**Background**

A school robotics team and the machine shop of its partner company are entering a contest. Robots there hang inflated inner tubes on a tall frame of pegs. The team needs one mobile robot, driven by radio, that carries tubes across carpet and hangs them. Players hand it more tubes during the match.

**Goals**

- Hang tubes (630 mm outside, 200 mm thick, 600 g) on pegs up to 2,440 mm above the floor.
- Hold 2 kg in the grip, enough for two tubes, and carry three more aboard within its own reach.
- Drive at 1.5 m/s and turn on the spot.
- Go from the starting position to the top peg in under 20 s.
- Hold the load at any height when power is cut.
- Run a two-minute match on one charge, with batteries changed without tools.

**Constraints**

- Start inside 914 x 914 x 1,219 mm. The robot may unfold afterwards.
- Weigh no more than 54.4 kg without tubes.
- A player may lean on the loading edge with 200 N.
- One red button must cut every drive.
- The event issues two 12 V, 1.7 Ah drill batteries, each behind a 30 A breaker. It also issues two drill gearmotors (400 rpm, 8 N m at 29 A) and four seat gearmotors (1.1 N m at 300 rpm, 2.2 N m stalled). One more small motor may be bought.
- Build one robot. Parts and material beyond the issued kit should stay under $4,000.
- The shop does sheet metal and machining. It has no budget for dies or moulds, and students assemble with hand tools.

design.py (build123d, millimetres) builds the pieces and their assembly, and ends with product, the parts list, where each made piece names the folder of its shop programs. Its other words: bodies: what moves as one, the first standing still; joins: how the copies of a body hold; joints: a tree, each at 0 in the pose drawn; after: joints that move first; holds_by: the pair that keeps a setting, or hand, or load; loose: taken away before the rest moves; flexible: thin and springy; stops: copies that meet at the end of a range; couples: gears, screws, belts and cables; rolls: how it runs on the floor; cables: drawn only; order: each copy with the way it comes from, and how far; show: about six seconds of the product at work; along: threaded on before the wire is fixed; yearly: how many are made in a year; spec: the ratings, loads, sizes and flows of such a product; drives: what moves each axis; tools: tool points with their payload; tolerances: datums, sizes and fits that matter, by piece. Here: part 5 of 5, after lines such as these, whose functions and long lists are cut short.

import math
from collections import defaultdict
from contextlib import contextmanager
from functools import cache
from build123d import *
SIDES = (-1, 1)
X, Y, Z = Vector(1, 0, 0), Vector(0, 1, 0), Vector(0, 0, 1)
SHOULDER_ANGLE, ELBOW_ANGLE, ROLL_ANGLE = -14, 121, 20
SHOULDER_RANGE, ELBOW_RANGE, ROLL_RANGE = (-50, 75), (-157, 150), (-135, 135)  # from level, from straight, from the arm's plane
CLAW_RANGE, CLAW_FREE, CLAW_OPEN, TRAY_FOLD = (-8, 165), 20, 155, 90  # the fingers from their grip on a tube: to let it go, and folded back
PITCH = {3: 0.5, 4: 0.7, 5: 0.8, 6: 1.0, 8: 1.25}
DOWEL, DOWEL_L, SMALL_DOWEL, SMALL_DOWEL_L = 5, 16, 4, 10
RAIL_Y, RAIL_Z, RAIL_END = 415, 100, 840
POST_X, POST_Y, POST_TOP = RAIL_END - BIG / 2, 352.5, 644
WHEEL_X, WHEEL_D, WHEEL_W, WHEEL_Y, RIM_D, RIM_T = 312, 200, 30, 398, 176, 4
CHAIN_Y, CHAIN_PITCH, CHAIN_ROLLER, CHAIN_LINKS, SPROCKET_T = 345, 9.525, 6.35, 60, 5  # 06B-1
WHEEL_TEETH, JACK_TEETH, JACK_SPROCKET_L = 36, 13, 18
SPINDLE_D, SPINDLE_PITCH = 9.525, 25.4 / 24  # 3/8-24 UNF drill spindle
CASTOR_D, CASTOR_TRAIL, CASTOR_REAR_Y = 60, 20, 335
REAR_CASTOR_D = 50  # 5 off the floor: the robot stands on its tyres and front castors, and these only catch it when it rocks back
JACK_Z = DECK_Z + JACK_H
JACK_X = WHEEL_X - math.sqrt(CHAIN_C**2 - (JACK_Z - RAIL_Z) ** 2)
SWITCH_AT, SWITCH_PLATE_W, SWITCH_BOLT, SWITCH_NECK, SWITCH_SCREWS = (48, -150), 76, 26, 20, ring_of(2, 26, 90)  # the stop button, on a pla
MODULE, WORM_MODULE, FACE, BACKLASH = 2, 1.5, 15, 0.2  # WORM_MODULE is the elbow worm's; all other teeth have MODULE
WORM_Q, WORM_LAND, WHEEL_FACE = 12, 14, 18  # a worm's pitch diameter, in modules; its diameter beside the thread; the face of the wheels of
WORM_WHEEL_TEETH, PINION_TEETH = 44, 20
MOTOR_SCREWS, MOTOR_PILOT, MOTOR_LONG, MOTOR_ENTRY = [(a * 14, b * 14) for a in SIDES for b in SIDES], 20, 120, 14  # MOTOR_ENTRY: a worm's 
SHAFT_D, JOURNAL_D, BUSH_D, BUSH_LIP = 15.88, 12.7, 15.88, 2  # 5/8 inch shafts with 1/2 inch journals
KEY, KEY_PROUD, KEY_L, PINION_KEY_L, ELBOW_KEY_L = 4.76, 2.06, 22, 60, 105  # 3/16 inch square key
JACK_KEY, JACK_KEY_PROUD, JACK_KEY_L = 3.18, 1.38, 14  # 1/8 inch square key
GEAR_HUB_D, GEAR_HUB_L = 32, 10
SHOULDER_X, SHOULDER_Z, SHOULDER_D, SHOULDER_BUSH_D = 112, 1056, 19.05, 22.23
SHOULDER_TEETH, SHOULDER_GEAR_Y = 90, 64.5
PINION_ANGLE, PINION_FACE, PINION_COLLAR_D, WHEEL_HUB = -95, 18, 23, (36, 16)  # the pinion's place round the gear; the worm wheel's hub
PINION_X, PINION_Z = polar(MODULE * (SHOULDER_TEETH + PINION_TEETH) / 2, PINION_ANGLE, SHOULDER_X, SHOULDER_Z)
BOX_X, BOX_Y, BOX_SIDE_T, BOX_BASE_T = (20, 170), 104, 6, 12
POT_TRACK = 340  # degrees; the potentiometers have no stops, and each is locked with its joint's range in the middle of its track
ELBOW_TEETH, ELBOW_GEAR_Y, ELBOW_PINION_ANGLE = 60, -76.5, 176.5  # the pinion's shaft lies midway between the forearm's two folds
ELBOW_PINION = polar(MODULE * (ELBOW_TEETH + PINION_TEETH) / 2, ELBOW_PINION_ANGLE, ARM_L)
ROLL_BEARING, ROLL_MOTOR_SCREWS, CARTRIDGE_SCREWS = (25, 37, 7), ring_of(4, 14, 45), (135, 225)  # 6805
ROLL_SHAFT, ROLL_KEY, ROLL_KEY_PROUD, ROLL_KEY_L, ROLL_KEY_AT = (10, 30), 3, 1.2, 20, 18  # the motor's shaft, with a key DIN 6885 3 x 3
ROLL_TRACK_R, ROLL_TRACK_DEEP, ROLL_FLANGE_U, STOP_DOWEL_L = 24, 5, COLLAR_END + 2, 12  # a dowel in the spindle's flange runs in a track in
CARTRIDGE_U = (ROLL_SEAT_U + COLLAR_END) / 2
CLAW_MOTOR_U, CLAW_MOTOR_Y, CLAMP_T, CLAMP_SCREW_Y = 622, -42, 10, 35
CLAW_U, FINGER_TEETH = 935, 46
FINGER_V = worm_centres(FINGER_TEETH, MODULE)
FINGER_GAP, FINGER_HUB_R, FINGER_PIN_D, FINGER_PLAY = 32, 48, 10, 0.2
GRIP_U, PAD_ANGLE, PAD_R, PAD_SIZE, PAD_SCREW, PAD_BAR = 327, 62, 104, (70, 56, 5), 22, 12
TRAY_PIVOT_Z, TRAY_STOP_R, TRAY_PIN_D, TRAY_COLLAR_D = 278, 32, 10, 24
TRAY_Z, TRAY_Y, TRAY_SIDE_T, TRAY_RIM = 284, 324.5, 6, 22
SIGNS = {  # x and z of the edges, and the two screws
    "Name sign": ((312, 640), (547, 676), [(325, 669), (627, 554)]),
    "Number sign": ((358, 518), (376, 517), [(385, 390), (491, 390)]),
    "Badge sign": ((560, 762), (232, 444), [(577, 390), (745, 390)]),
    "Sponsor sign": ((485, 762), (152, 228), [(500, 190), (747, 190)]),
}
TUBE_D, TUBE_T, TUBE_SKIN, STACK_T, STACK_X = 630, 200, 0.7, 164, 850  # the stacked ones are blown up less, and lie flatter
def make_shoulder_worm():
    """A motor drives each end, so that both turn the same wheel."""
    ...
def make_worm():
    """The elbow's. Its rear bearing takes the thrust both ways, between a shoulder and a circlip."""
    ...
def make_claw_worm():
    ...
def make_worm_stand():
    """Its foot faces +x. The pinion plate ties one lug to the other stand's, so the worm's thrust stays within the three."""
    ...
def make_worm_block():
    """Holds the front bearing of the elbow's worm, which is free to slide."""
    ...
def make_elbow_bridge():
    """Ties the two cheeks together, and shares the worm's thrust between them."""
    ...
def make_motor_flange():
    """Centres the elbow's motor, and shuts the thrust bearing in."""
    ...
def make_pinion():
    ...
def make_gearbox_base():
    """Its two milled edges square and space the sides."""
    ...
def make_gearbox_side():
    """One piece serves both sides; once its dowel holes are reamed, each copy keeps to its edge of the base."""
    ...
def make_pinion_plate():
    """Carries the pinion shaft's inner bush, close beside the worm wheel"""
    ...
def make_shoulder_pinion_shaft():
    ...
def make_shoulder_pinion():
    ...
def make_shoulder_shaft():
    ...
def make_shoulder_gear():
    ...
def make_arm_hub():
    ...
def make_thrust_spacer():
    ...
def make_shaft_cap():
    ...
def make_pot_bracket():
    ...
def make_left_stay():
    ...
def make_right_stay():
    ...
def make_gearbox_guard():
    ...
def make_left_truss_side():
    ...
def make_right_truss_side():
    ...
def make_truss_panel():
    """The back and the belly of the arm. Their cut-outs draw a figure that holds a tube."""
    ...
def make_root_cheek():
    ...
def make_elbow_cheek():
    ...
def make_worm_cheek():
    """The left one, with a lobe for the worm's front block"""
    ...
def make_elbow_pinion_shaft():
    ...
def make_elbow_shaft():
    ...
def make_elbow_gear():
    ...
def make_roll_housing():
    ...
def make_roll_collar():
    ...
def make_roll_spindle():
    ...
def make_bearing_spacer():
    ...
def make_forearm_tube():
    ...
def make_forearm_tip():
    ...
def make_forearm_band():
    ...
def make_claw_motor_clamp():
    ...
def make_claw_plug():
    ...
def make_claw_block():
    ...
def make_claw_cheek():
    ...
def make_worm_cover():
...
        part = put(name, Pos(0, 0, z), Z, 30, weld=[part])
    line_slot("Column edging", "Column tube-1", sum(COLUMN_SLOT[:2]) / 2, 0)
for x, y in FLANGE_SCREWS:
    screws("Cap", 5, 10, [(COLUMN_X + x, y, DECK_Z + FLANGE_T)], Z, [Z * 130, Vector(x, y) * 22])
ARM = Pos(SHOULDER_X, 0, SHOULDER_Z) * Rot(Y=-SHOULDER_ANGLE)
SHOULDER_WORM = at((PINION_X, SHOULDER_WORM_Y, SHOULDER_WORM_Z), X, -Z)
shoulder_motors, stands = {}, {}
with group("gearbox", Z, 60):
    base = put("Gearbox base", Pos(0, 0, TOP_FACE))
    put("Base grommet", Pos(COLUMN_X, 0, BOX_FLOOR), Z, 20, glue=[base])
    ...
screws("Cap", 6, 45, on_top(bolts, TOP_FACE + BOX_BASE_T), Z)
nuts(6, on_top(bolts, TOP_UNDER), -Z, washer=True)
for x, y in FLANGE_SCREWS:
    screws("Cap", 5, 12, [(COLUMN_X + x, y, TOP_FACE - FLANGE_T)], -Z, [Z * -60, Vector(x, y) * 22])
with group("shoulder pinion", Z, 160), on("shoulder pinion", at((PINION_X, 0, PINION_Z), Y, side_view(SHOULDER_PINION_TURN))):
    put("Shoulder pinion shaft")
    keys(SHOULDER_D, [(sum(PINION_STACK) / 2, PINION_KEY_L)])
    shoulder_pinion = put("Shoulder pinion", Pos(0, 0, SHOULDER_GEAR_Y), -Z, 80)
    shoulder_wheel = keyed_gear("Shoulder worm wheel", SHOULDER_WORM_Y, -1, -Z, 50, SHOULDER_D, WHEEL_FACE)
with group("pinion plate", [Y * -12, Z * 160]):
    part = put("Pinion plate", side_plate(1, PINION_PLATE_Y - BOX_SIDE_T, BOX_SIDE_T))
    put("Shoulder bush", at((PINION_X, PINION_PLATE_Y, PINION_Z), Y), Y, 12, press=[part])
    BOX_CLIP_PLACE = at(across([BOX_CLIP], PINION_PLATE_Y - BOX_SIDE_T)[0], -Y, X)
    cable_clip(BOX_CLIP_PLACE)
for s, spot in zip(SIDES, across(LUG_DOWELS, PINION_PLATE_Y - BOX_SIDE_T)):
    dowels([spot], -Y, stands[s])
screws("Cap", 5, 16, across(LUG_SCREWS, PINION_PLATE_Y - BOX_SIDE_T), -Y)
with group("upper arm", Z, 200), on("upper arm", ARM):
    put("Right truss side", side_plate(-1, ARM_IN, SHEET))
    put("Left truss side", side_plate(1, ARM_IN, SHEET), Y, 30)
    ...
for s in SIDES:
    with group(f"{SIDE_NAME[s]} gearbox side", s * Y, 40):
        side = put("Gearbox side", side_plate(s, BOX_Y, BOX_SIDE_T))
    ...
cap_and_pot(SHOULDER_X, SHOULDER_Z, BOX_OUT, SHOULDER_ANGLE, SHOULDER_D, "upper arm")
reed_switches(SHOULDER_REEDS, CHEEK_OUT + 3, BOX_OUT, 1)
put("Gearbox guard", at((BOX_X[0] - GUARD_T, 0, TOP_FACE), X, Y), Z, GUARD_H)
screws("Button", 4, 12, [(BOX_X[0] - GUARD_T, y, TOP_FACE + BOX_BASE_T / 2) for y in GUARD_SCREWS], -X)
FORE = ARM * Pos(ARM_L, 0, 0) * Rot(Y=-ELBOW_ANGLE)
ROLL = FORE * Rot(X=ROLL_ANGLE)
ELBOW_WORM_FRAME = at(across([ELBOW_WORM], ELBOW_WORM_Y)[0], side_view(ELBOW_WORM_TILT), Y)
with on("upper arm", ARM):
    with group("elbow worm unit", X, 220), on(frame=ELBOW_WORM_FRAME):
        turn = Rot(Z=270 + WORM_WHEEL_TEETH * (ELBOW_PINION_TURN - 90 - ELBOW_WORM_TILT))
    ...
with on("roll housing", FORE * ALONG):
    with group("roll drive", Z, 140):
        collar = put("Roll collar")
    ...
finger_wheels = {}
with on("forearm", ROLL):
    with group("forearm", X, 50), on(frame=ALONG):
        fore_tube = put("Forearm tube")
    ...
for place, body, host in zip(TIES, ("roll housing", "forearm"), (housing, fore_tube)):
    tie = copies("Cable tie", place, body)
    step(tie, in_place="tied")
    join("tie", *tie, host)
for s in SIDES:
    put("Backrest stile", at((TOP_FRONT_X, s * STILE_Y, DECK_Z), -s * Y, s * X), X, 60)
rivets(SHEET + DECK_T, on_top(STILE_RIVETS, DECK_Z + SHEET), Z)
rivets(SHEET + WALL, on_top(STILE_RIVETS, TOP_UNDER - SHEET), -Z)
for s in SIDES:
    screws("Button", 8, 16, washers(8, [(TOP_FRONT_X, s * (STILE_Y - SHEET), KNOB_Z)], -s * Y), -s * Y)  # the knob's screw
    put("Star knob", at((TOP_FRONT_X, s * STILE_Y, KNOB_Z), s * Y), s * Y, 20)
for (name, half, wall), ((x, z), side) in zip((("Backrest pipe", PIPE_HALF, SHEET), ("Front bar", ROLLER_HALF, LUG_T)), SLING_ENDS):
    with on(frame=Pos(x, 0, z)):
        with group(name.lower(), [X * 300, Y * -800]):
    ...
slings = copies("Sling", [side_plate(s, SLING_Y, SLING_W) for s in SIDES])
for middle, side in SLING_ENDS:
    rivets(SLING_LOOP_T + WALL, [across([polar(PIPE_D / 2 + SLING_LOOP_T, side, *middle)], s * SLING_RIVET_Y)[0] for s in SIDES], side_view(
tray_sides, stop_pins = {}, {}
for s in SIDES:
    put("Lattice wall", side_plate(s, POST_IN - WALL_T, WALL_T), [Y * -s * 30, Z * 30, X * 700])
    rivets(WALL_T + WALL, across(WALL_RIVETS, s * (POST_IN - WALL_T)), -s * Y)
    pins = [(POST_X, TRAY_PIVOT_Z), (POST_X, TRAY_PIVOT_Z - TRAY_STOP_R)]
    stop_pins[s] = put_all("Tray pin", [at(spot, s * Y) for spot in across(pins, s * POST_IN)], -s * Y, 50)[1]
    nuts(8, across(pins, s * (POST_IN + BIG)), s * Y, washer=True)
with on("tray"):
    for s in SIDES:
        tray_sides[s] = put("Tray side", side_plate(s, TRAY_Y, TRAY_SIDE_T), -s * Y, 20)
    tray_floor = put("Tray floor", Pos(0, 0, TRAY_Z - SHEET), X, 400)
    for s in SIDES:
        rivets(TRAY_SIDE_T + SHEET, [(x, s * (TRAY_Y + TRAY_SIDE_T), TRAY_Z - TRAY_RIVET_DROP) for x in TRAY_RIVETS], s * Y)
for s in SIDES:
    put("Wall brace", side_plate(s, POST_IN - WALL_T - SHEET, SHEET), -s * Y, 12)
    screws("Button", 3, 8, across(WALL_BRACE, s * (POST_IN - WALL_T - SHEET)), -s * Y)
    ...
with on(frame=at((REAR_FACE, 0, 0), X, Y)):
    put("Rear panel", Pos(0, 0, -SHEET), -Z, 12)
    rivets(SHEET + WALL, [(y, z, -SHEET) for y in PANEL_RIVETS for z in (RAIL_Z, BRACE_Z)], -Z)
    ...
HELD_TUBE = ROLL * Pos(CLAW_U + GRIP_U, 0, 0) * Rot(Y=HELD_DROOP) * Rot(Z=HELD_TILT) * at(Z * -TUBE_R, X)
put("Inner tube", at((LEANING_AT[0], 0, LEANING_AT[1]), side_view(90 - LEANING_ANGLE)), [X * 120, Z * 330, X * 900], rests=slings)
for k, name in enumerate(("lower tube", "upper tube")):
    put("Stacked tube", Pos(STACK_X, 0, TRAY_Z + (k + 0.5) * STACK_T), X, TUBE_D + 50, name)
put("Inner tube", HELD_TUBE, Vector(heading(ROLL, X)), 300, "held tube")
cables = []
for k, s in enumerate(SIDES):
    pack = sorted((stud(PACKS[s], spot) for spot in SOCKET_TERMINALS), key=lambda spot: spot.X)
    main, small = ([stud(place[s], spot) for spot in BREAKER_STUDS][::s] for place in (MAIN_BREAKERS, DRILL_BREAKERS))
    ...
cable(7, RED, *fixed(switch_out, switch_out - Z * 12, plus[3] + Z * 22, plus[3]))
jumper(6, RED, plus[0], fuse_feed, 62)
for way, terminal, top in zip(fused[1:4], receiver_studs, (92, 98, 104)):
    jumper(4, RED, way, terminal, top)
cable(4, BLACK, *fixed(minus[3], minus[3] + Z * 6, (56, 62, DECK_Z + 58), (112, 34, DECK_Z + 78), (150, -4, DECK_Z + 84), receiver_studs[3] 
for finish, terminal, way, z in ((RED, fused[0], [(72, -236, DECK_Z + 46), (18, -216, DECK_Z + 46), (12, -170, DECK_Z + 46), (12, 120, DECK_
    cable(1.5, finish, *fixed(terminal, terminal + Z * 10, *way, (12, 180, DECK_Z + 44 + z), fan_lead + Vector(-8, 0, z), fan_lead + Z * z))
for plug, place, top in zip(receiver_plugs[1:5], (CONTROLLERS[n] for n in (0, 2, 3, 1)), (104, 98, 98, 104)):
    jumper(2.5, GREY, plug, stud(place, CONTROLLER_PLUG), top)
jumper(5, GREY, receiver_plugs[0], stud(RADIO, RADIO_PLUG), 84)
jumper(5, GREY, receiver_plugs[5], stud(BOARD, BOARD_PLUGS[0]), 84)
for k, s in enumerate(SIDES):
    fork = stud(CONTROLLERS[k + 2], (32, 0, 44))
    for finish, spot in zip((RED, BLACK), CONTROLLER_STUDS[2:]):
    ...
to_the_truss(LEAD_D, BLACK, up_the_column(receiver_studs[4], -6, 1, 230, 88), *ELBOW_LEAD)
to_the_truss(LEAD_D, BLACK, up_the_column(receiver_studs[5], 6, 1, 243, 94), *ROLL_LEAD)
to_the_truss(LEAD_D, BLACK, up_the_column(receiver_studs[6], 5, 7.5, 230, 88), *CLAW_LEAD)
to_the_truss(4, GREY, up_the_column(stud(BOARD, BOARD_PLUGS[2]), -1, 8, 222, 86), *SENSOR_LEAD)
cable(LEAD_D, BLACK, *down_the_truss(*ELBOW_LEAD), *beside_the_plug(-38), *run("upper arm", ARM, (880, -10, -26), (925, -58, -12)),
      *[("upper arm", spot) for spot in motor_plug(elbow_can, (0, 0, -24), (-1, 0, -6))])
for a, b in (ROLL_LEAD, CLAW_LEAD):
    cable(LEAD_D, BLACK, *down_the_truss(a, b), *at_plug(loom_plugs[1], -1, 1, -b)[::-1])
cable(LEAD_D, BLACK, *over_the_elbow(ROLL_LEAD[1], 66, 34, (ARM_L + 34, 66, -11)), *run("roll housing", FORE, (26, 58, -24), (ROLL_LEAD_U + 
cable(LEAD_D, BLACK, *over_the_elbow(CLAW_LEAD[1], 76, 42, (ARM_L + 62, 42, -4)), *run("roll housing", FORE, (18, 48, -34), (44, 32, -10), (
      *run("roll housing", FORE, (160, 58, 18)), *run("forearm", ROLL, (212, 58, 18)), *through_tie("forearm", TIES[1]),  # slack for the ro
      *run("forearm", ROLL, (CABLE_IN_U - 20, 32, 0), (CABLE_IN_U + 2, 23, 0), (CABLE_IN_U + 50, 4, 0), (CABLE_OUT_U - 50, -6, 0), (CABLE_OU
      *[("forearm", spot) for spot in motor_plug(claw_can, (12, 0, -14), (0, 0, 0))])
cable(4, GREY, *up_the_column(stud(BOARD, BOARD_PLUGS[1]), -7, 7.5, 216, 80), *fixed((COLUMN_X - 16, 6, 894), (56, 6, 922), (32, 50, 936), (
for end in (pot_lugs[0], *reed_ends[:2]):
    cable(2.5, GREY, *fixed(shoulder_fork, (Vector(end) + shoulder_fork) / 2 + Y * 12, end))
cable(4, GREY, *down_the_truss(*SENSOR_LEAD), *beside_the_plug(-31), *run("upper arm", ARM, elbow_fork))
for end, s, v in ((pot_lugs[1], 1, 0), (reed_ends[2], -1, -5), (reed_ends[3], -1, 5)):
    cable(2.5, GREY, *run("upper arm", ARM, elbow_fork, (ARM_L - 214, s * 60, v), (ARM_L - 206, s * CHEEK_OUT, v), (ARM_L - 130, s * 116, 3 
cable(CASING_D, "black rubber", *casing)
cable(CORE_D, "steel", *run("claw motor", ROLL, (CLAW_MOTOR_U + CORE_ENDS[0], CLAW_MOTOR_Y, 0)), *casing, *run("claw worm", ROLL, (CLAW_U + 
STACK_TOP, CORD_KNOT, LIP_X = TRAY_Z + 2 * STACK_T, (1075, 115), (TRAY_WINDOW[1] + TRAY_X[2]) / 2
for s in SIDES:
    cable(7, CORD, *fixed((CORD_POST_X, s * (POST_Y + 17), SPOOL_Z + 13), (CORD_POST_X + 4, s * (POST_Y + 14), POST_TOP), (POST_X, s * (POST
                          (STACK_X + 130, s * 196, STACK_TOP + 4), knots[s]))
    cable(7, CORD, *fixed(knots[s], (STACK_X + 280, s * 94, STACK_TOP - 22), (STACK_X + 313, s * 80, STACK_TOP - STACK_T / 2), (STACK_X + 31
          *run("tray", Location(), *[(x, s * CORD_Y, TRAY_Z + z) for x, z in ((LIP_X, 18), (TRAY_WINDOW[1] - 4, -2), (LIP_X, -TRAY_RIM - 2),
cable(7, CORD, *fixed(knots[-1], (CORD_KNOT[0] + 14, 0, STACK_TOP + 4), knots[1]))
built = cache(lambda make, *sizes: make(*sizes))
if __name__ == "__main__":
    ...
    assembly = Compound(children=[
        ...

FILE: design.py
        *[place * built(make_gearbox_base) for place in placed["Gearbox base"]],  # Gearbox base
        *[place * built(make_base_grommet) for place in placed["Base grommet"]],  # Base grommet
        *[place * built(make_shoulder_worm) for place in placed["Shoulder worm"]],  # Shoulder worm
        *[place * built(make_worm_stand) for place in placed["Worm stand"]],  # Worm stand
        *[place * built(make_stand_bearing_inner) for place in placed["Stand bearing inner ring"]],  # Stand bearing inner ring
        *[place * built(make_stand_bearing_outer) for place in placed["Stand bearing outer ring"]],  # Stand bearing outer ring
        *[place * built(make_worm_block) for place in placed["Worm block"]],  # Worm block
        *[place * built(make_worm_bearing_inner) for place in placed["Worm bearing inner ring"]],  # Worm bearing inner ring
        *[place * built(make_worm_bearing_outer) for place in placed["Worm bearing outer ring"]],  # Worm bearing outer ring
        *[place * built(make_seat_motor_gearbox) for place in placed["Seat motor gearbox"]],  # Seat motor gearbox
        *[place * built(make_seat_motor_output) for place in placed["Seat motor output"]],  # Seat motor output
        *[place * built(make_seat_motor_can) for place in placed["Seat motor can"]],  # Seat motor can
        *[place * built(make_worm) for place in placed["Worm"]],  # Worm
        *[place * built(make_shoulder_pinion_shaft) for place in placed["Shoulder pinion shaft"]],  # Shoulder pinion shaft
        *[place * built(make_key, KEY, PINION_KEY_L) for place in placed["Key 60"]],  # Key 60
        *[place * built(make_shoulder_pinion) for place in placed["Shoulder pinion"]],  # Shoulder pinion
        *[place * built(make_shoulder_worm_wheel) for place in placed["Shoulder worm wheel"]],  # Shoulder worm wheel
        *[place * built(make_pinion_plate) for place in placed["Pinion plate"]],  # Pinion plate
        *[place * built(make_key, KEY, KEY_L) for place in placed["Key 22"]],  # Key 22
        *[place * built(make_worm_wheel) for place in placed["Worm wheel"]],  # Worm wheel
        *[place * built(make_pinion) for place in placed["Pinion"]],  # Pinion
        *[place * built(make_right_truss_side) for place in placed["Right truss side"]],  # Right truss side
        *[place * built(make_left_truss_side) for place in placed["Left truss side"]],  # Left truss side
        *[place * built(make_truss_panel) for place in placed["Truss panel"]],  # Truss panel
        *[place * built(make_cable_clip) for place in placed["Cable clip"]],  # Cable clip
        *[place * built(make_loom_socket) for place in placed["Loom socket"]],  # Loom socket
        *[place * built(make_loom_plug) for place in placed["Loom plug"]],  # Loom plug
        *[place * built(make_cable_tie) for place in placed["Cable tie"]],  # Cable tie
        *[place * built(make_root_cheek) for place in placed["Root cheek"]],  # Root cheek
        *[place * built(make_arm_hub) for place in placed["Arm hub"]],  # Arm hub
        *[place * built(make_magnet) for place in placed["Magnet"]],  # Magnet
        *[place * built(make_shoulder_gear) for place in placed["Shoulder gear"]],  # Shoulder gear
        *[place * built(make_shoulder_shaft) for place in placed["Shoulder shaft"]],  # Shoulder shaft
        *[place * built(make_thrust_spacer) for place in placed["Thrust spacer"]],  # Thrust spacer
        *[place * built(make_gearbox_side) for place in placed["Gearbox side"]],  # Gearbox side
        *[place * built(make_shoulder_bush) for place in placed["Shoulder bush"]],  # Shoulder bush
        *[place * built(make_small_bush) for place in placed["Small bush"]],  # Small bush
        *[place * built(make_buffer) for place in placed["Buffer"]],  # Buffer
        *[place * built(make_right_stay) for place in placed["Right stay"]],  # Right stay
        *[place * built(make_left_stay) for place in placed["Left stay"]],  # Left stay
        *[place * built(make_shaft_cap) for place in placed["Shaft cap"]],  # Shaft cap
        *[place * built(make_pot_bracket) for place in placed["Pot bracket"]],  # Pot bracket
        *[place * built(make_pot_body) for place in placed["Pot body"]],  # Pot body
        *[place * built(make_pot_shaft) for place in placed["Pot shaft"]],  # Pot shaft
        *[place * built(make_pot_nut) for place in placed["Pot nut"]],  # Pot nut
        *[place * built(make_reed_switch) for place in placed["Reed switch"]],  # Reed switch
        *[place * built(make_reed_nut) for place in placed["Reed nut"]],  # Reed nut
        *[place * built(make_gearbox_guard) for place in placed["Gearbox guard"]],  # Gearbox guard
        *[place * built(make_elbow_bridge) for place in placed["Elbow bridge"]],  # Elbow bridge
        *[place * built(make_worm_circlip) for place in placed["Worm circlip"]],  # Worm circlip
        *[place * built(make_motor_flange) for place in placed["Motor flange"]],  # Motor flange
        *[place * built(make_elbow_pinion_shaft) for place in placed["Elbow pinion shaft"]],  # Elbow pinion shaft
        *[place * built(make_elbow_shaft) for place in placed["Elbow shaft"]],  # Elbow shaft
        *[place * built(make_key, KEY, ELBOW_KEY_L) for place in placed["Key 105"]],  # Key 105
        *[place * built(make_roll_housing) for place in placed["Roll housing"]],  # Roll housing
        *[place * built(make_edging, "Housing grommet") for place in placed["Housing grommet"]],  # Housing grommet
        *[place * built(make_elbow_gear) for place in placed["Elbow gear"]],  # Elbow gear
        *[place * built(make_elbow_cheek) for place in placed["Elbow cheek"]],  # Elbow cheek
        *[place * built(make_worm_cheek) for place in placed["Worm cheek"]],  # Worm cheek
        *[place * built(make_roll_collar) for place in placed["Roll collar"]],  # Roll collar
        *[place * built(make_roll_gearbox) for place in placed["Roll gearbox"]],  # Roll gearbox
        *[place * built(make_roll_motor_shaft) for place in placed["Roll motor shaft"]],  # Roll motor shaft
        *[place * built(make_roll_motor) for place in placed["Roll motor"]],  # Roll motor
        *[place * built(make_key, ROLL_KEY, ROLL_KEY_L) for place in placed["Key 20"]],  # Key 20
        *[place * built(make_roll_spindle) for place in placed["Roll spindle"]],  # Roll spindle
        *[place * built(make_dowel, DOWEL, STOP_DOWEL_L) for place in placed["Stop dowel"]],  # Stop dowel
        *[place * built(make_roll_bearing_inner) for place in placed["Roll bearing inner ring"]],  # Roll bearing inner ring
        *[place * built(make_roll_bearing_outer) for place in placed["Roll bearing outer ring"]],  # Roll bearing outer ring
        *[place * built(make_bearing_spacer) for place in placed["Bearing spacer"]],  # Bearing spacer
        *[place * built(make_circlip) for place in placed["Circlip"]],  # Circlip
        *[place * built(make_forearm_tube) for place in placed["Forearm tube"]],  # Forearm tube
        *[place * built(make_edging, "Forearm edging") for place in placed["Forearm edging"]],  # Forearm edging
        *[place * built(make_forearm_tip) for place in placed["Forearm tip"]],  # Forearm tip
        *[place * built(make_forearm_band) for place in placed["Forearm band"]],  # Forearm band
        *[place * built(make_claw_motor_clamp) for place in placed["Claw motor clamp"]],  # Claw motor clamp
        *[place * built(make_edging, "Tip edging") for place in placed["Tip edging"]],  # Tip edging
        *[place * built(make_edging, "Shaft edging") for place in placed["Shaft edging"]],  # Shaft edging
        *[place * built(make_flexible_shaft_plug) for place in placed["Flexible shaft plug"]],  # Flexible shaft plug
        *[place * built(make_flexible_shaft_boot) for place in placed["Flexible shaft boot"]],  # Flexible shaft boot
        *[place * built(make_claw_plug) for place in placed["Claw plug"]],  # Claw plug
        *[place * built(make_claw_worm) for place in placed["Claw worm"]],  # Claw worm
        *[place * built(make_flexible_shaft_socket) for place in placed["Flexible shaft socket"]],  # Flexible shaft socket
        *[place * built(make_flexible_shaft_ferrule) for place in placed["Flexible shaft ferrule"]],  # Flexible shaft ferrule
        *[place * built(make_claw_block) for place in placed["Claw block"]],  # Claw block
        *[place * built(make_finger_wheel) for place in placed["Finger wheel"]],  # Finger wheel

        *[place * built(make_finger_bush) for place in placed["Finger bush"]],  # Finger bush
        *[place * built(make_finger_plate) for place in placed["Finger plate"]],  # Finger plate
        *[place * built(make_finger_standoff) for place in placed["Finger standoff"]],  # Finger standoff
        *[place * built(make_pad_bar) for place in placed["Pad bar"]],  # Pad bar
        *[place * built(make_finger_pad) for place in placed["Finger pad"]],  # Finger pad
        *[place * built(make_finger_pin) for place in placed["Finger pin"]],  # Finger pin
        *[place * built(make_claw_cheek) for place in placed["Claw cheek"]],  # Claw cheek
        *[place * built(make_worm_cover) for place in placed["Worm cover"]],  # Worm cover
        *[place * built(make_backrest_stile) for place in placed["Backrest stile"]],  # Backrest stile
        *[place * built(make_star_knob) for place in placed["Star knob"]],  # Star knob
        *[place * built(make_backrest_pipe) for place in placed["Backrest pipe"]],  # Backrest pipe
        *[place * built(make_pipe_plug) for place in placed["Pipe plug"]],  # Pipe plug
        *[place * built(make_front_bar) for place in placed["Front bar"]],  # Front bar
        *[place * built(make_sling) for place in placed["Sling"]],  # Sling
        *[place * built(make_lattice_wall) for place in placed["Lattice wall"]],  # Lattice wall
        *[place * built(make_tray_pin) for place in placed["Tray pin"]],  # Tray pin
        *[place * built(make_tray_side) for place in placed["Tray side"]],  # Tray side
        *[place * built(make_tray_floor) for place in placed["Tray floor"]],  # Tray floor
        *[place * built(make_wall_brace) for place in placed["Wall brace"]],  # Wall brace
        *[place * built(make_name_sign) for place in placed["Name sign"]],  # Name sign
        *[place * built(make_number_sign) for place in placed["Number sign"]],  # Number sign
        *[place * built(make_badge_sign) for place in placed["Badge sign"]],  # Badge sign
        *[place * built(make_sponsor_sign) for place in placed["Sponsor sign"]],  # Sponsor sign
        *[place * built(make_cord_post) for place in placed["Cord post"]],  # Cord post
        *[place * built(make_cord_cleat) for place in placed["Cord cleat"]],  # Cord cleat
        *[place * built(make_cord_spool) for place in placed["Cord spool"]],  # Cord spool
        *[place * built(make_rear_panel) for place in placed["Rear panel"]],  # Rear panel
        *[place * built(make_panel_clip) for place in placed["Panel clip"]],  # Panel clip
        *[place * built(make_flag_stick) for place in placed["Flag stick"]],  # Flag stick
        *[place * built(make_flag) for place in placed["Flag"]],  # Flag
        *[place * built(make_top_strip) for place in placed["Top strip"]],  # Top strip
        *[place * built(make_inner_tube) for place in placed["Inner tube"]],  # Inner tube
        *[place * built(make_stacked_tube) for place in placed["Stacked tube"]],  # Stacked tube
        *[place * built(make_rivet, 4) for place in placed["Blind rivet for 4 mm"]],  # Blind rivet for 4 mm
        *[place * built(make_rivet, 5) for place in placed["Blind rivet for 5 mm"]],  # Blind rivet for 5 mm
        *[place * built(make_rivet, 6) for place in placed["Blind rivet for 6 mm"]],  # Blind rivet for 6 mm
        *[place * built(make_rivet, 7) for place in placed["Blind rivet for 7 mm"]],  # Blind rivet for 7 mm
        *[place * built(make_rivet, 8) for place in placed["Blind rivet for 8 mm"]],  # Blind rivet for 8 mm
        *[place * built(make_rivet, 9) for place in placed["Blind rivet for 9 mm"]],  # Blind rivet for 9 mm
        *[place * built(make_button_screw, 3, 8) for place in placed["Button screw M3x8"]],  # Button screw M3x8
        *[place * built(make_button_screw, 3, 16) for place in placed["Button screw M3x16"]],  # Button screw M3x16
        *[place * built(make_button_screw, 4, 8) for place in placed["Button screw M4x8"]],  # Button screw M4x8
        *[place * built(make_button_screw, 4, 10) for place in placed["Button screw M4x10"]],  # Button screw M4x10
        *[place * built(make_button_screw, 4, 12) for place in placed["Button screw M4x12"]],  # Button screw M4x12
        *[place * built(make_button_screw, 5, 8) for place in placed["Button screw M5x8"]],  # Button screw M5x8
        *[place * built(make_button_screw, 5, 10) for place in placed["Button screw M5x10"]],  # Button screw M5x10
        *[place * built(make_button_screw, 5, 12) for place in placed["Button screw M5x12"]],  # Button screw M5x12
        *[place * built(make_button_screw, 5, 16) for place in placed["Button screw M5x16"]],  # Button screw M5x16
        *[place * built(make_button_screw, 5, 35) for place in placed["Button screw M5x35"]],  # Button screw M5x35
        *[place * built(make_button_screw, 5, 60) for place in placed["Button screw M5x60"]],  # Button screw M5x60
        *[place * built(make_button_screw, 6, 12) for place in placed["Button screw M6x12"]],  # Button screw M6x12
        *[place * built(make_button_screw, 6, 16) for place in placed["Button screw M6x16"]],  # Button screw M6x16
        *[place * built(make_button_screw, 8, 16) for place in placed["Button screw M8x16"]],  # Button screw M8x16
        *[place * built(make_button_screw, 8, 20) for place in placed["Button screw M8x20"]],  # Button screw M8x20
        *[place * built(make_cap_screw, 3, 10) for place in placed["Cap screw M3x10"]],  # Cap screw M3x10
        *[place * built(make_cap_screw, 3, 16) for place in placed["Cap screw M3x16"]],  # Cap screw M3x16
        *[place * built(make_cap_screw, 3, 25) for place in placed["Cap screw M3x25"]],  # Cap screw M3x25
        *[place * built(make_cap_screw, 4, 16) for place in placed["Cap screw M4x16"]],  # Cap screw M4x16
        *[place * built(make_cap_screw, 4, 20) for place in placed["Cap screw M4x20"]],  # Cap screw M4x20
        *[place * built(make_cap_screw, 4, 25) for place in placed["Cap screw M4x25"]],  # Cap screw M4x25
        *[place * built(make_cap_screw, 5, 10) for place in placed["Cap screw M5x10"]],  # Cap screw M5x10
        *[place * built(make_cap_screw, 5, 12) for place in placed["Cap screw M5x12"]],  # Cap screw M5x12
        *[place * built(make_cap_screw, 5, 16) for place in placed["Cap screw M5x16"]],  # Cap screw M5x16
        *[place * built(make_cap_screw, 5, 70) for place in placed["Cap screw M5x70"]],  # Cap screw M5x70
        *[place * built(make_cap_screw, 6, 16) for place in placed["Cap screw M6x16"]],  # Cap screw M6x16
        *[place * built(make_cap_screw, 6, 30) for place in placed["Cap screw M6x30"]],  # Cap screw M6x30
        *[place * built(make_cap_screw, 6, 45) for place in placed["Cap screw M6x45"]],  # Cap screw M6x45
        *[place * built(make_cap_screw, 6, 65) for place in placed["Cap screw M6x65"]],  # Cap screw M6x65
        *[place * built(make_dowel, 4, 10) for place in placed["Dowel 4x10"]],  # Dowel 4x10
        *[place * built(make_dowel, 5, 16) for place in placed["Dowel 5x16"]],  # Dowel 5x16
        *[place * built(make_lock_nut, 3) for place in placed["Lock nut M3"]],  # Lock nut M3
        *[place * built(make_lock_nut, 5) for place in placed["Lock nut M5"]],  # Lock nut M5
        *[place * built(make_lock_nut, 6) for place in placed["Lock nut M6"]],  # Lock nut M6
        *[place * built(make_lock_nut, 8) for place in placed["Lock nut M8"]],  # Lock nut M8
        *[place * built(make_set_screw, 3, 3) for place in placed["Set screw M3x3"]],  # Set screw M3x3
        *[place * built(make_set_screw, 3, 6) for place in placed["Set screw M3x6"]],  # Set screw M3x6
        *[place * built(make_set_screw, 4, 6) for place in placed["Set screw M4x6"]],  # Set screw M4x6
        *[place * built(make_set_screw, 4, 10) for place in placed["Set screw M4x10"]],  # Set screw M4x10
        *[place * built(make_set_screw, 4, 12) for place in placed["Set screw M4x12"]],  # Set screw M4x12
        *[place * built(make_set_screw, 5, 6) for place in placed["Set screw M5x6"]],  # Set screw M5x6
        *[place * built(make_set_screw, 6, 16) for place in placed["Set screw M6x16"]],  # Set screw M6x16
        *[place * built(make_set_screw, 6, 20) for place in placed["Set screw M6x20"]],  # Set screw M6x20
        *[place * built(make_wide_washer, 5) for place in placed["Wide washer M5"]],  # Wide washer M5
        *[place * built(make_wide_washer, 6) for place in placed["Wide washer M6"]],  # Wide washer M6
        *[place * built(make_wide_washer, 8) for place in placed["Wide washer M8"]],  # Wide washer M8
    ])


# ======================================================================== Product
def made(material, finish, *names):
    return {name: {"folder": name.lower().replace(" ", "_"), "material": material, "finish": finish} for name in names}


def bought(what, *parts):
    """The parts (name, material, finish, grams, threads) of one unit."""
    return {name: {"bought": what, "material": material, "finish": finish, "grams": grams, **({"threads": threads} if threads else {})} for name, material, finish, grams, *threads in parts}


def thread(male, d, start, end, pitch=None):
    return {"male": male, "d": d, "pitch": pitch or PITCH[d], "from": list(start), "to": list(end)}


def tapped(d, spots, depth):
    return [thread(False, d, (x, y, 0), (x, y, -depth)) for x, y in spots]


def wheel_screw(face, bore, hub_d):
    return thread(False, 5, *[(r, 0, (face + GEAR_HUB_L) / 2) for r in (hub_d / 2, bore / 2 + KEY_PROUD + 0.15)])


def hinge(name, on_body, moves, frame, spot, axis, **more):
    return {"name": name, "type": "hinge", "on": on_body, "moves": moves, "at": point(frame, *spot), "axis": heading(frame, axis), **more}


DRILL_TORQUE, DRILL_RPM, CHAIN_RATIO = 8, 400, WHEEL_TEETH / JACK_TEETH
SEAT_TORQUE, RUNNING_SHARE, STARTING_SHARE, CLAW_SHARE = 1.1, 0.5, 0.36, 0.35  # N m; what worm and pinion pass, and what flexible shaft and acetal wheels pass
SHOULDER_RATIO, ELBOW_RATIO = (WORM_WHEEL_TEETH * count / PINION_TEETH for count in (SHOULDER_TEETH, ELBOW_TEETH))


def seat_drive(joint, motor, motors, ratio, speed, shares=(RUNNING_SHARE, STARTING_SHARE)):
    """Rated at half the motor's stall torque; the speed is that with the full payload."""
    torque = motors * SEAT_TORQUE * ratio
    return {"joint": joint, "by": motor, "rated": int(torque * shares[0]), "peak": int(2 * torque * shares[1]), "speed": speed}


def from_pose(ends, angle):
    return [end - angle for end in ends]


WORLD = Location()
BAR, SHEET_METAL, STEEL, TOUGH_STEEL = "aluminium 6061-T6", "aluminium 5052-H32", "steel C45", "alloy steel 42CrMo4"
BLUE, WHITE, CRIMSON, BARE = "#1f2a7a paint", "white paint", "#a81c22 paint", "aluminium"
FRAME_TUBES = ("Rear rail", "Side rail", "Inner rail", "Deck rail", "Cross bar", "Rail stub", "Post stub", "Front post", "Rear upright", "Slant", "Rear brace",
                "Top rear rail", "Top front rail", "Rail doubler", "Top side rail", "Seat rail")
SEAT_MOTOR = "seat gear motor 12 V, spur geared, 1.1 N m at 300 rpm, 2.2 N m and 20 A stalled, with thermal cut-out"
DRILL = "cordless drill gear motor 12 V, 400 rpm, 8 N m at 29 A, clutch locked"
CASTOR_THREAD = thread(True, 8, (0, 0, 0), (0, 0, CASTOR_STEM))
POT = f"endless rotary potentiometer 22 mm, conductive plastic, 100k linear, {POT_TRACK} degrees of track, no end stops, 1/4 x 7/8 in shaft, 3/8 in bush"
TUBE = {"bought": "inflated inner tube 630 x 200", "material": "rubber", "finish": "#16205a rubber", "grams": 600, "prop": True}

product = {
    "name": "Buzz II competition robot",
    "yearly": 1,
    "pieces": {
        **{name: entry | {"inside": BARE} for name, entry in made(BAR, BLUE, *FRAME_TUBES).items()},
        **made(BAR, BLUE, "Roller lug", "Worm cover"),
        **made(BAR, BARE, "Wheel cup", "Wheel hub", "Short spacer", "Long spacer", "Hub spacer", "Jackshaft block", "Nut plate", "Drill saddle", "Switch plate", "Gearbox base", "Gearbox side",
               "Worm stand", "Pinion plate", "Arm hub", "Thrust spacer", "Root cheek", "Elbow cheek", "Worm cheek", "Elbow bridge", "Worm block", "Motor flange", "Roll housing", "Roll spindle",
               "Bearing spacer", "Forearm tube", "Forearm tip", "Claw motor clamp", "Claw plug", "Claw block", "Pad bar", "Pipe plug"),
        **made(BAR, WHITE, "Column flange", "Column tube", "Column reducer", "Column sleeve", "Roll collar", "Claw cheek", "Finger plate", "Tray side", "Backrest pipe"),
        **made(BAR, CRIMSON, "Forearm band", "Cord post", "Cord cleat"),
        **made(BAR, "black paint", "Front bar", "Deck"),
        **made(BAR, "black anodised aluminium", "Shaft cap"),
        **made("aluminium 7075-T6", BARE, "Elbow gear"),
        **made(SHEET_METAL, BARE, "Receiver strap", "Fan bracket", "Pot bracket", "Left stay", "Right stay"),
        **made(SHEET_METAL, WHITE, "Left truss side", "Right truss side", "Truss panel", "Backrest stile"),
        **made(SHEET_METAL, CRIMSON, "Tray floor"),
        **made(STEEL, "steel", "Wheel sprocket", "Shoulder gear", "Wheel axle", "Jackshaft", "Shoulder worm", "Worm", "Claw worm", "Shoulder shaft", "Elbow pinion shaft", "Finger pin", "Tray pin"),
        **made(TOUGH_STEEL, "steel", "Pinion", "Shoulder pinion", "Shoulder pinion shaft", "Elbow shaft"),
        **made("acetal (POM)", "white plastic", "Finger bush", "Cord spool"),
        **made("ABS", "white plastic", *SIGNS, "Wall brace", "Rear panel", "Flag stick"),
        **made("ABS", "#b3202a plastic", "Panel clip", "Top strip"),
        **made("PC", "clear", "Lattice wall"),
        **made("plywood", "birch", "Gearbox guard"),
        **made("rubber", "black rubber", "Finger pad"),
        **made("fabric", "#b3202a fabric", "Flag"),
        **made("FR4", "green", "Sensor board"),
        **fasteners,
        **{f"Worm bearing {ring} ring": {"bought": "BEARING 6000"} for ring in ("inner", "outer")},
        **{f"Stand bearing {ring} ring": {"bought": "BEARING 6201"} for ring in ("inner", "outer")},
        **{f"Roll bearing {ring} ring": {"bought": "BEARING 6805"} for ring in ("inner", "outer")},
        "Magnet": {"bought": "MAGNET 6x3"},
        "Reed nut": {"bought": "ISO4035 M8"},
        **bought("flanged ball bearing FR8, 12.7 x 28.58 x 7.94", ("Axle bearing inner ring", "bearing steel", "steel", 7), ("Axle bearing outer ring", "bearing steel", "steel", 17)),
        **bought("flanged sintered bush 12.7 x 15.88 x 7, flange 22 x 2", ("Small bush", "sintered bronze, oil-soaked", "bronze", 6)),
        **bought("flanged sintered bush 19.05 x 22.23 x 8, flange 30 x 2", ("Shoulder bush", "sintered bronze, oil-soaked", "bronze", 10)),
        **bought("shaft circlip DIN 471 25 x 1.2, groove 23.9 x 1.3", ("Circlip", "spring steel", "blackened spring steel", 1.8)),
        **bought("shaft circlip DIN 471 10 x 1, groove 9.6 x 1.1", ("Worm circlip", "spring steel", "blackened spring steel", 0.3)),
        **{f"Key {length}": {"bought": f"round-ended parallel key {size} x {size} x {length}", "material": STEEL, "finish": "steel", "grams": round(0.0076 * size**2 * length, 1)}
           for size, length in ((JACK_KEY, JACK_KEY_L), (ROLL_KEY, ROLL_KEY_L), (KEY, KEY_L), (KEY, PINION_KEY_L), (KEY, ELBOW_KEY_L))},
        "Stop dowel": {"bought": f"ISO2338 {DOWEL}x{STOP_DOWEL_L}"},
        **bought("thick washer DIN 7349 M6, 17 x 3", ("Thick washer", "zinc steel", "zinc steel", 4.6)),
        **bought("shim washer DIN 988 13 x 19 x 1", ("Wheel shim", "steel", "steel", 1.2)),
        **bought("throated worm wheel, module 2, 44 teeth, one start, right hand, bored 19.05 and keywayed",
                 ("Shoulder worm wheel", "phosphor bronze", "bronze", 1050, wheel_screw(WHEEL_FACE, SHOULDER_D, WHEEL_HUB[0]))),
        **bought("throated worm wheel, module 1.5, 44 teeth, one start, right hand, bored 15.88 and keywayed",
                 ("Worm wheel", "phosphor bronze", "bronze", 490, wheel_screw(FACE, SHAFT_D, GEAR_HUB_D))),
        **bought("throated worm wheel, module 2, 46 teeth, one start, right hand, bored 10, with three driving holes", ("Finger wheel", "acetal (POM)", "white plastic", 170)),
        **bought("left-hand cap screw M5 x 70", ("Locking screw", "steel", "blackened steel", 12, thread(True, 5, (0, 0, -48), (0, 0, -70)))),
        **bought("nylon P-clip 14 x 10", ("Cable clip", "nylon", "white plastic", 0.9)),
        "Cable tie": {"bought": "nylon cable tie 4.8 x 200", "material": "nylon", "finish": "white plastic", "grams": 1.2, "flexible": True},
        **bought("keyed, latching plug and flanged socket, 12 poles, 25 A", ("Loom socket", "PA6", "black plastic", 22), ("Loom plug", "PA6", "grey plastic", 14)),
        **bought("flanged rubber cable bush 29 x 16", ("Base grommet", "rubber", "grey rubber", 2)),
        **{name: {"bought": f"rubber edging for a {wall:.1f} mm wall, cut for an opening of {length} x {width}", "material": "rubber", "finish": "grey rubber", "grams": round(length / 25 + 0.5, 1), "flexible": True}
           for name, (_, wall, length, width) in EDGINGS.items()},
        **bought("round spacer M3 x 8, bore 3.2, outside 6, nylon", ("Board spacer", "nylon", "white plastic", 0.2)),
        **bought("aluminium round spacer M4 x 32, threaded, outside 8", ("Finger standoff", BARE, BARE, 3.3, thread(False, 4, (0, 0, -FINGER_GAP / 2), (0, 0, FINGER_GAP / 2)))),
        **bought("star knob 40, M8 threaded bush", ("Star knob", "PA6", "#a81c22 plastic", 21, thread(False, 8, (0, 0, 0), (0, 0, 14)))),
        **bought("rubber buffer 20 x 18, stud M6 x 6", ("Buffer", "rubber", "black rubber", 12, thread(True, 6, (0, 0, 0), (0, 0, -BOX_SIDE_T)))),
        **bought("solid rubber tyre 200 x 30", ("Tyre", "rubber", "#9a9296 rubber", 240)),
        **bought(f"sprocket 06B-1, {JACK_TEETH} teeth, bore 12.7, keyway 3.18", ("Jackshaft sprocket", STEEL, "steel", 90, thread(False, 4, (JACK_HUB_D / 2, 0, JACK_SET_Z), (7.9, 0, JACK_SET_Z)))),
        **bought(f"roller chain 06B-1, simplex, {CHAIN_LINKS} pitches", ("Chain", "steel", "grey steel", 234)),
        **bought(f"swivel castor {CASTOR_D} x 18, stem M8 x 45, 40 kg", ("Castor head", "zinc steel", "zinc steel", 50, CASTOR_THREAD), ("Castor fork", "zinc steel", "zinc steel", 65),
                 ("Red castor wheel", "polyurethane", "#a81c22 plastic", 45)),
        **bought(f"swivel castor {REAR_CASTOR_D} x 18, stem M8 x 45, 40 kg", ("Rear castor head", "zinc steel", "zinc steel", 50, CASTOR_THREAD), ("Rear castor fork", "zinc steel", "zinc steel", 65),
                 ("Grey castor wheel", "rubber", "#55504c rubber", 32)),
        **bought(DRILL, ("Drill motor", "steel and plastic", "#202024 plastic", 620), ("Drill spindle", "steel", "steel", 30, thread(True, SPINDLE_D, (0, 0, DRILL_NOSE), (0, 0, DRILL_NOSE + 12), SPINDLE_PITCH),
                                                                                      thread(False, 5, (0, 0, DRILL_NOSE + 12), (0, 0, DRILL_NOSE - 3)))),
        **bought(SEAT_MOTOR, ("Seat motor gearbox", "zinc", "#202024 plastic", 150, *tapped(4, MOTOR_SCREWS, MOTOR_THREAD)), ("Seat motor can", "zinc steel", "zinc steel", 380), ("Seat motor output", "steel", "steel", 20)),
        **bought("cased flexible drive shaft 8 x 190, motor end", ("Flexible shaft boot", "steel", "blackened steel", 45), ("Flexible shaft plug", "steel", "blackened steel", 15)),
        **bought("cased flexible drive shaft 8 x 190, driven end", ("Flexible shaft ferrule", "steel", "blackened steel", 25), ("Flexible shaft socket", "steel", "blackened steel", 28)),
        **bought("planetary gear motor 36 mm, four stages, keyed shaft 10, spring brake, 12 V, 10 rpm, 5 N m, 12 N m and 2.5 A stalled",
                 ("Roll gearbox", "steel and zinc", "steel", 215, *tapped(3, ROLL_MOTOR_SCREWS, ROLL_MOTOR_THREAD)),
                 ("Roll motor", "zinc steel", "grey zinc steel", 260), ("Roll motor shaft", STEEL, "steel", 22)),
        **bought(POT, ("Pot body", "zinc steel", "zinc steel", 20, thread(True, POT_BUSH[0], (0, 0, 1), (0, 0, 9.5), POT_BUSH[1])), ("Pot shaft", "stainless steel", "steel", 7),
                 ("Pot nut", "brass", "nickel", 1.5, thread(False, POT_BUSH[0], (0, 0, 0), (0, 0, 2.5), POT_BUSH[1]))),
        **bought("reed switch M8 x 24, 0.5 A, normally open", ("Reed switch", "PA6", "black plastic", 4, thread(True, 8, (0, 0, 0), (0, 0, -REED_L)))),
        **bought("NiCd drill battery 12 V 1.7 Ah, with the socket of its handle", ("Drill pack", "ABS", "#a81c22 plastic", 720), ("Pack socket", "ABS", "black plastic", 110)),
        **bought("self-resetting circuit breaker 12 V 30 A", ("Main breaker", "bakelite", "black plastic", 30)),
        **bought("self-resetting circuit breaker 12 V 20 A", ("Drill breaker", "bakelite", "black plastic", 30)),
        **bought("bus strip, 7 screws, 100 A", ("Bus strip", "bakelite", "black plastic", 60)),
        **bought("blade fuse block 100 A, six ways, with fuses of 20, 20, 20, 20, 5 and 1 A", ("Fuse block", "PA6", "black plastic", 95)),
        **bought("emergency stop battery switch 125 A, latching mushroom button", ("Stop switch", "PA6-GF30", "black plastic", 330, *tapped(5, SWITCH_SCREWS, 10)), ("Stop button", "PA6", "red plastic", 25)),
        **bought("reversing speed controller 12 V 20 A, current limit 30 A", ("Speed controller", "ABS", "#7a1a20 plastic", 90)),
        **bought("programmable radio control receiver 12 V, 30 A relays, pulse outputs, sensor port with a 5 V regulator", ("Receiver", "ABS", "#26262c plastic", 700)),
        **bought("radio modem 12 V 0.3 A", ("Radio", "ABS", "#26262c plastic", 200)),
        **bought("axial fan 60 x 60 x 15, 12 V, 28 m3/h", ("Fan frame", "PBT-GF30", "black plastic", 24.4), ("Fan rotor", "PBT-GF30", "dark grey plastic", 16.8)),
        "Sling": {"bought": "webbing 140 x 1500", "material": "nylon webbing", "finish": "black fabric", "grams": 260, "flexible": True},
        "Inner tube": TUBE,
        "Stacked tube": TUBE | {"bought": "inner tube 630 x 200, blown up softly, lying 164 high"},
    },
    "bodies": {name: names for name, names in bodies.items()},
    "joins": joins,

    "joints": [
        *[hinge(f"{SIDE_NAME[s]} {part}", "frame", f"{SIDE_NAME[s]} {part}", WORLD, (x, s * CHAIN_Y, z), Y) for s in SIDES for part, x, z in (("wheel", WHEEL_X, RAIL_Z), ("jackshaft", JACK_X, JACK_Z))],
        *[hinge(name, "frame", name, place, (0, 0, 0), Z) for name, place in CASTORS.items()],
        *[hinge(name + " wheel", name, name + " wheel", WORLD, point(place, *CASTOR_AXLE), Y) for name, place in CASTORS.items()],
        hinge("shoulder", "frame", "upper arm", ARM, (0, 0, 0), -Y, range=from_pose(SHOULDER_RANGE, SHOULDER_ANGLE)),
        hinge("shoulder pinion", "frame", "shoulder pinion", WORLD, (PINION_X, 0, PINION_Z), -Y),
        hinge("shoulder worm", "frame", "shoulder worm", SHOULDER_WORM, (0, 0, 0), Z),
        hinge("elbow", "upper arm", "roll housing", FORE, (0, 0, 0), -Y, range=from_pose(ELBOW_RANGE, ELBOW_ANGLE)),
        hinge("elbow pinion", "upper arm", "elbow pinion", ARM, (ELBOW_PINION[0], 0, ELBOW_PINION[1]), -Y),
        hinge("elbow worm", "upper arm", "elbow worm", ARM * ELBOW_WORM_FRAME, (0, 0, 0), Z),
        hinge("forearm roll", "roll housing", "forearm", FORE, (CARTRIDGE_U, 0, 0), X, range=from_pose(ROLL_RANGE, ROLL_ANGLE)),
        hinge("claw", "forearm", "rear finger", ROLL, (CLAW_U, 0, FINGER_V), -Y, range=list(CLAW_RANGE)),
        hinge("front finger", "forearm", "front finger", ROLL, (CLAW_U, 0, -FINGER_V), Y),
        hinge("claw worm", "forearm", "claw worm", ROLL, (CLAW_U, 0, 0), X),
        hinge("claw motor", "forearm", "claw motor", ROLL, (CLAW_MOTOR_U, CLAW_MOTOR_Y, 0), X),
        hinge("tray", "frame", "tray", WORLD, (POST_X, 0, TRAY_PIVOT_Z), -Y, range=[0, TRAY_FOLD]),  # folded, it stands 8 past centre; the first jolt drops it, before the arm lifts
        {"name": "stop button", "type": "slide", "on": "frame", "moves": "stop button", "at": xyz(SWITCH.position), "axis": [0, 0, -1], "range": [0, SWITCH_TRAVEL], "holds_by": ["Stop switch-1", "Stop button-1"]},
        *[{"name": name, "type": "slide", "on": "tray", "moves": name, "at": [STACK_X, 0, TRAY_Z], "axis": [1, 0, 0], "range": [0, TUBE_D + 50], "loose": True} for name in ("upper tube", "lower tube")],
        {"name": "held tube", "type": "slide", "on": "forearm", "moves": "held tube", "at": point(HELD_TUBE, 0, 0, 0), "axis": heading(ROLL, X), "range": [0, 300],
         "after": {"claw": CLAW_FREE}, "loose": True},
    ],
    "stops": [{"joint": "tray", "at": end, "between": [tray_sides[-1], stop_pins[-1]]} for end in (0, TRAY_FOLD)]
    + [{"joint": "forearm roll", "at": end, "between": [roll_pin, collar]} for end in from_pose(ROLL_RANGE, ROLL_ANGLE)],
    "couples": [
        *[{"follows": f"{SIDE_NAME[s]} jackshaft", "drive": f"{SIDE_NAME[s]} wheel", "between": drive_parts[s]["sprockets"], "belt": drive_parts[s]["chain"]} for s in SIDES],
        {"follows": "shoulder pinion", "drive": "shoulder", "ratio": -SHOULDER_TEETH / PINION_TEETH, "between": [shoulder_pinion, shoulder_gear]},
        {"follows": "shoulder worm", "drive": "shoulder pinion", "ratio": -WORM_WHEEL_TEETH, "between": [shoulder_worm, shoulder_wheel]},
        {"follows": "elbow pinion", "drive": "elbow", "ratio": -ELBOW_TEETH / PINION_TEETH, "between": [elbow_pinion, elbow_gear]},
        {"follows": "elbow worm", "drive": "elbow pinion", "ratio": WORM_WHEEL_TEETH, "between": [elbow_worm, elbow_wheel]},
        {"follows": "claw worm", "drive": "claw", "ratio": -FINGER_TEETH, "between": [claw_worm, finger_wheels["rear finger"]]},
        {"follows": "front finger", "drive": "claw worm", "ratio": -1 / FINGER_TEETH, "between": [finger_wheels["front finger"], claw_worm]},
        {"follows": "claw motor", "drive": "claw worm", "ratio": 1, "cable": True},  # a flexible shaft that turns in its casing, not a pull cable
    ],
    "drives": [
        *[{"joint": f"{SIDE_NAME[s]} wheel", "by": drive_parts[s]["motor"], "rated": 15, "peak": int(DRILL_TORQUE * CHAIN_RATIO), "speed": int(6 * DRILL_RPM / CHAIN_RATIO)} for s in SIDES],
        seat_drive("shoulder", shoulder_motors[-1], 2, SHOULDER_RATIO, 11),
        seat_drive("elbow", elbow_motor, 1, ELBOW_RATIO, 18),
        {"joint": "forearm roll", "by": roll_motor, "rated": 5, "peak": 12, "speed": 60, "brake": True},
        seat_drive("claw", claw_motor, 1, FINGER_TEETH, 60, (CLAW_SHARE, CLAW_SHARE)),  # both fingers: 27 N each at the tube, 54 stalled
    ],
    "tools": [{"on": "Claw block-1", "at": point(ROLL, CLAW_U + GRIP_U, 0, 0), "payload_kg": 2}],
    "rolls": {"along": [1, 0, 0], "wheels": [*[[f"{SIDE_NAME[s]} wheel", drive_parts[s]["tyre"]] for s in SIDES], *[[name + " wheel", wheel] for name, wheel in castor_wheels.items() if "front" in name]]},
    # These are screwed together bare, with line-up bars through their bores, and their dowel holes are drilled and reamed through both.
    # They are then marked as mates, parted and cleaned, so that no chips reach the gears
    "tolerances": {"together": [["Gearbox base", "Gearbox side"], ["Worm block", "Worm cheek"], ["Elbow bridge", "Worm cheek"], ["Elbow bridge", "Elbow cheek"]]},
    "cables": cables,
    "order": order,
    "show": [
        {"move": {"roll": 500, "shoulder": 50, "elbow": -40}, "seconds": 2},
        {"move": {"shoulder": 72, "elbow": -135, "forearm roll": -110}, "seconds": 2.4},
        {"move": {"claw": CLAW_FREE}, "seconds": 0.4},
        {"move": {"held tube": 300}, "seconds": 0.6},
        {"move": {"claw": CLAW_OPEN}, "seconds": 1},
    ],
    "spec": {
        "grams": 51000,
        "volts": 12,
        "loads": [{"on": tray_floor, "newtons": 200, "way": [0, 0, -1], "at": [LIP_X, 0, TRAY_Z]}],  # a player leans on the lip while loading
    },
}
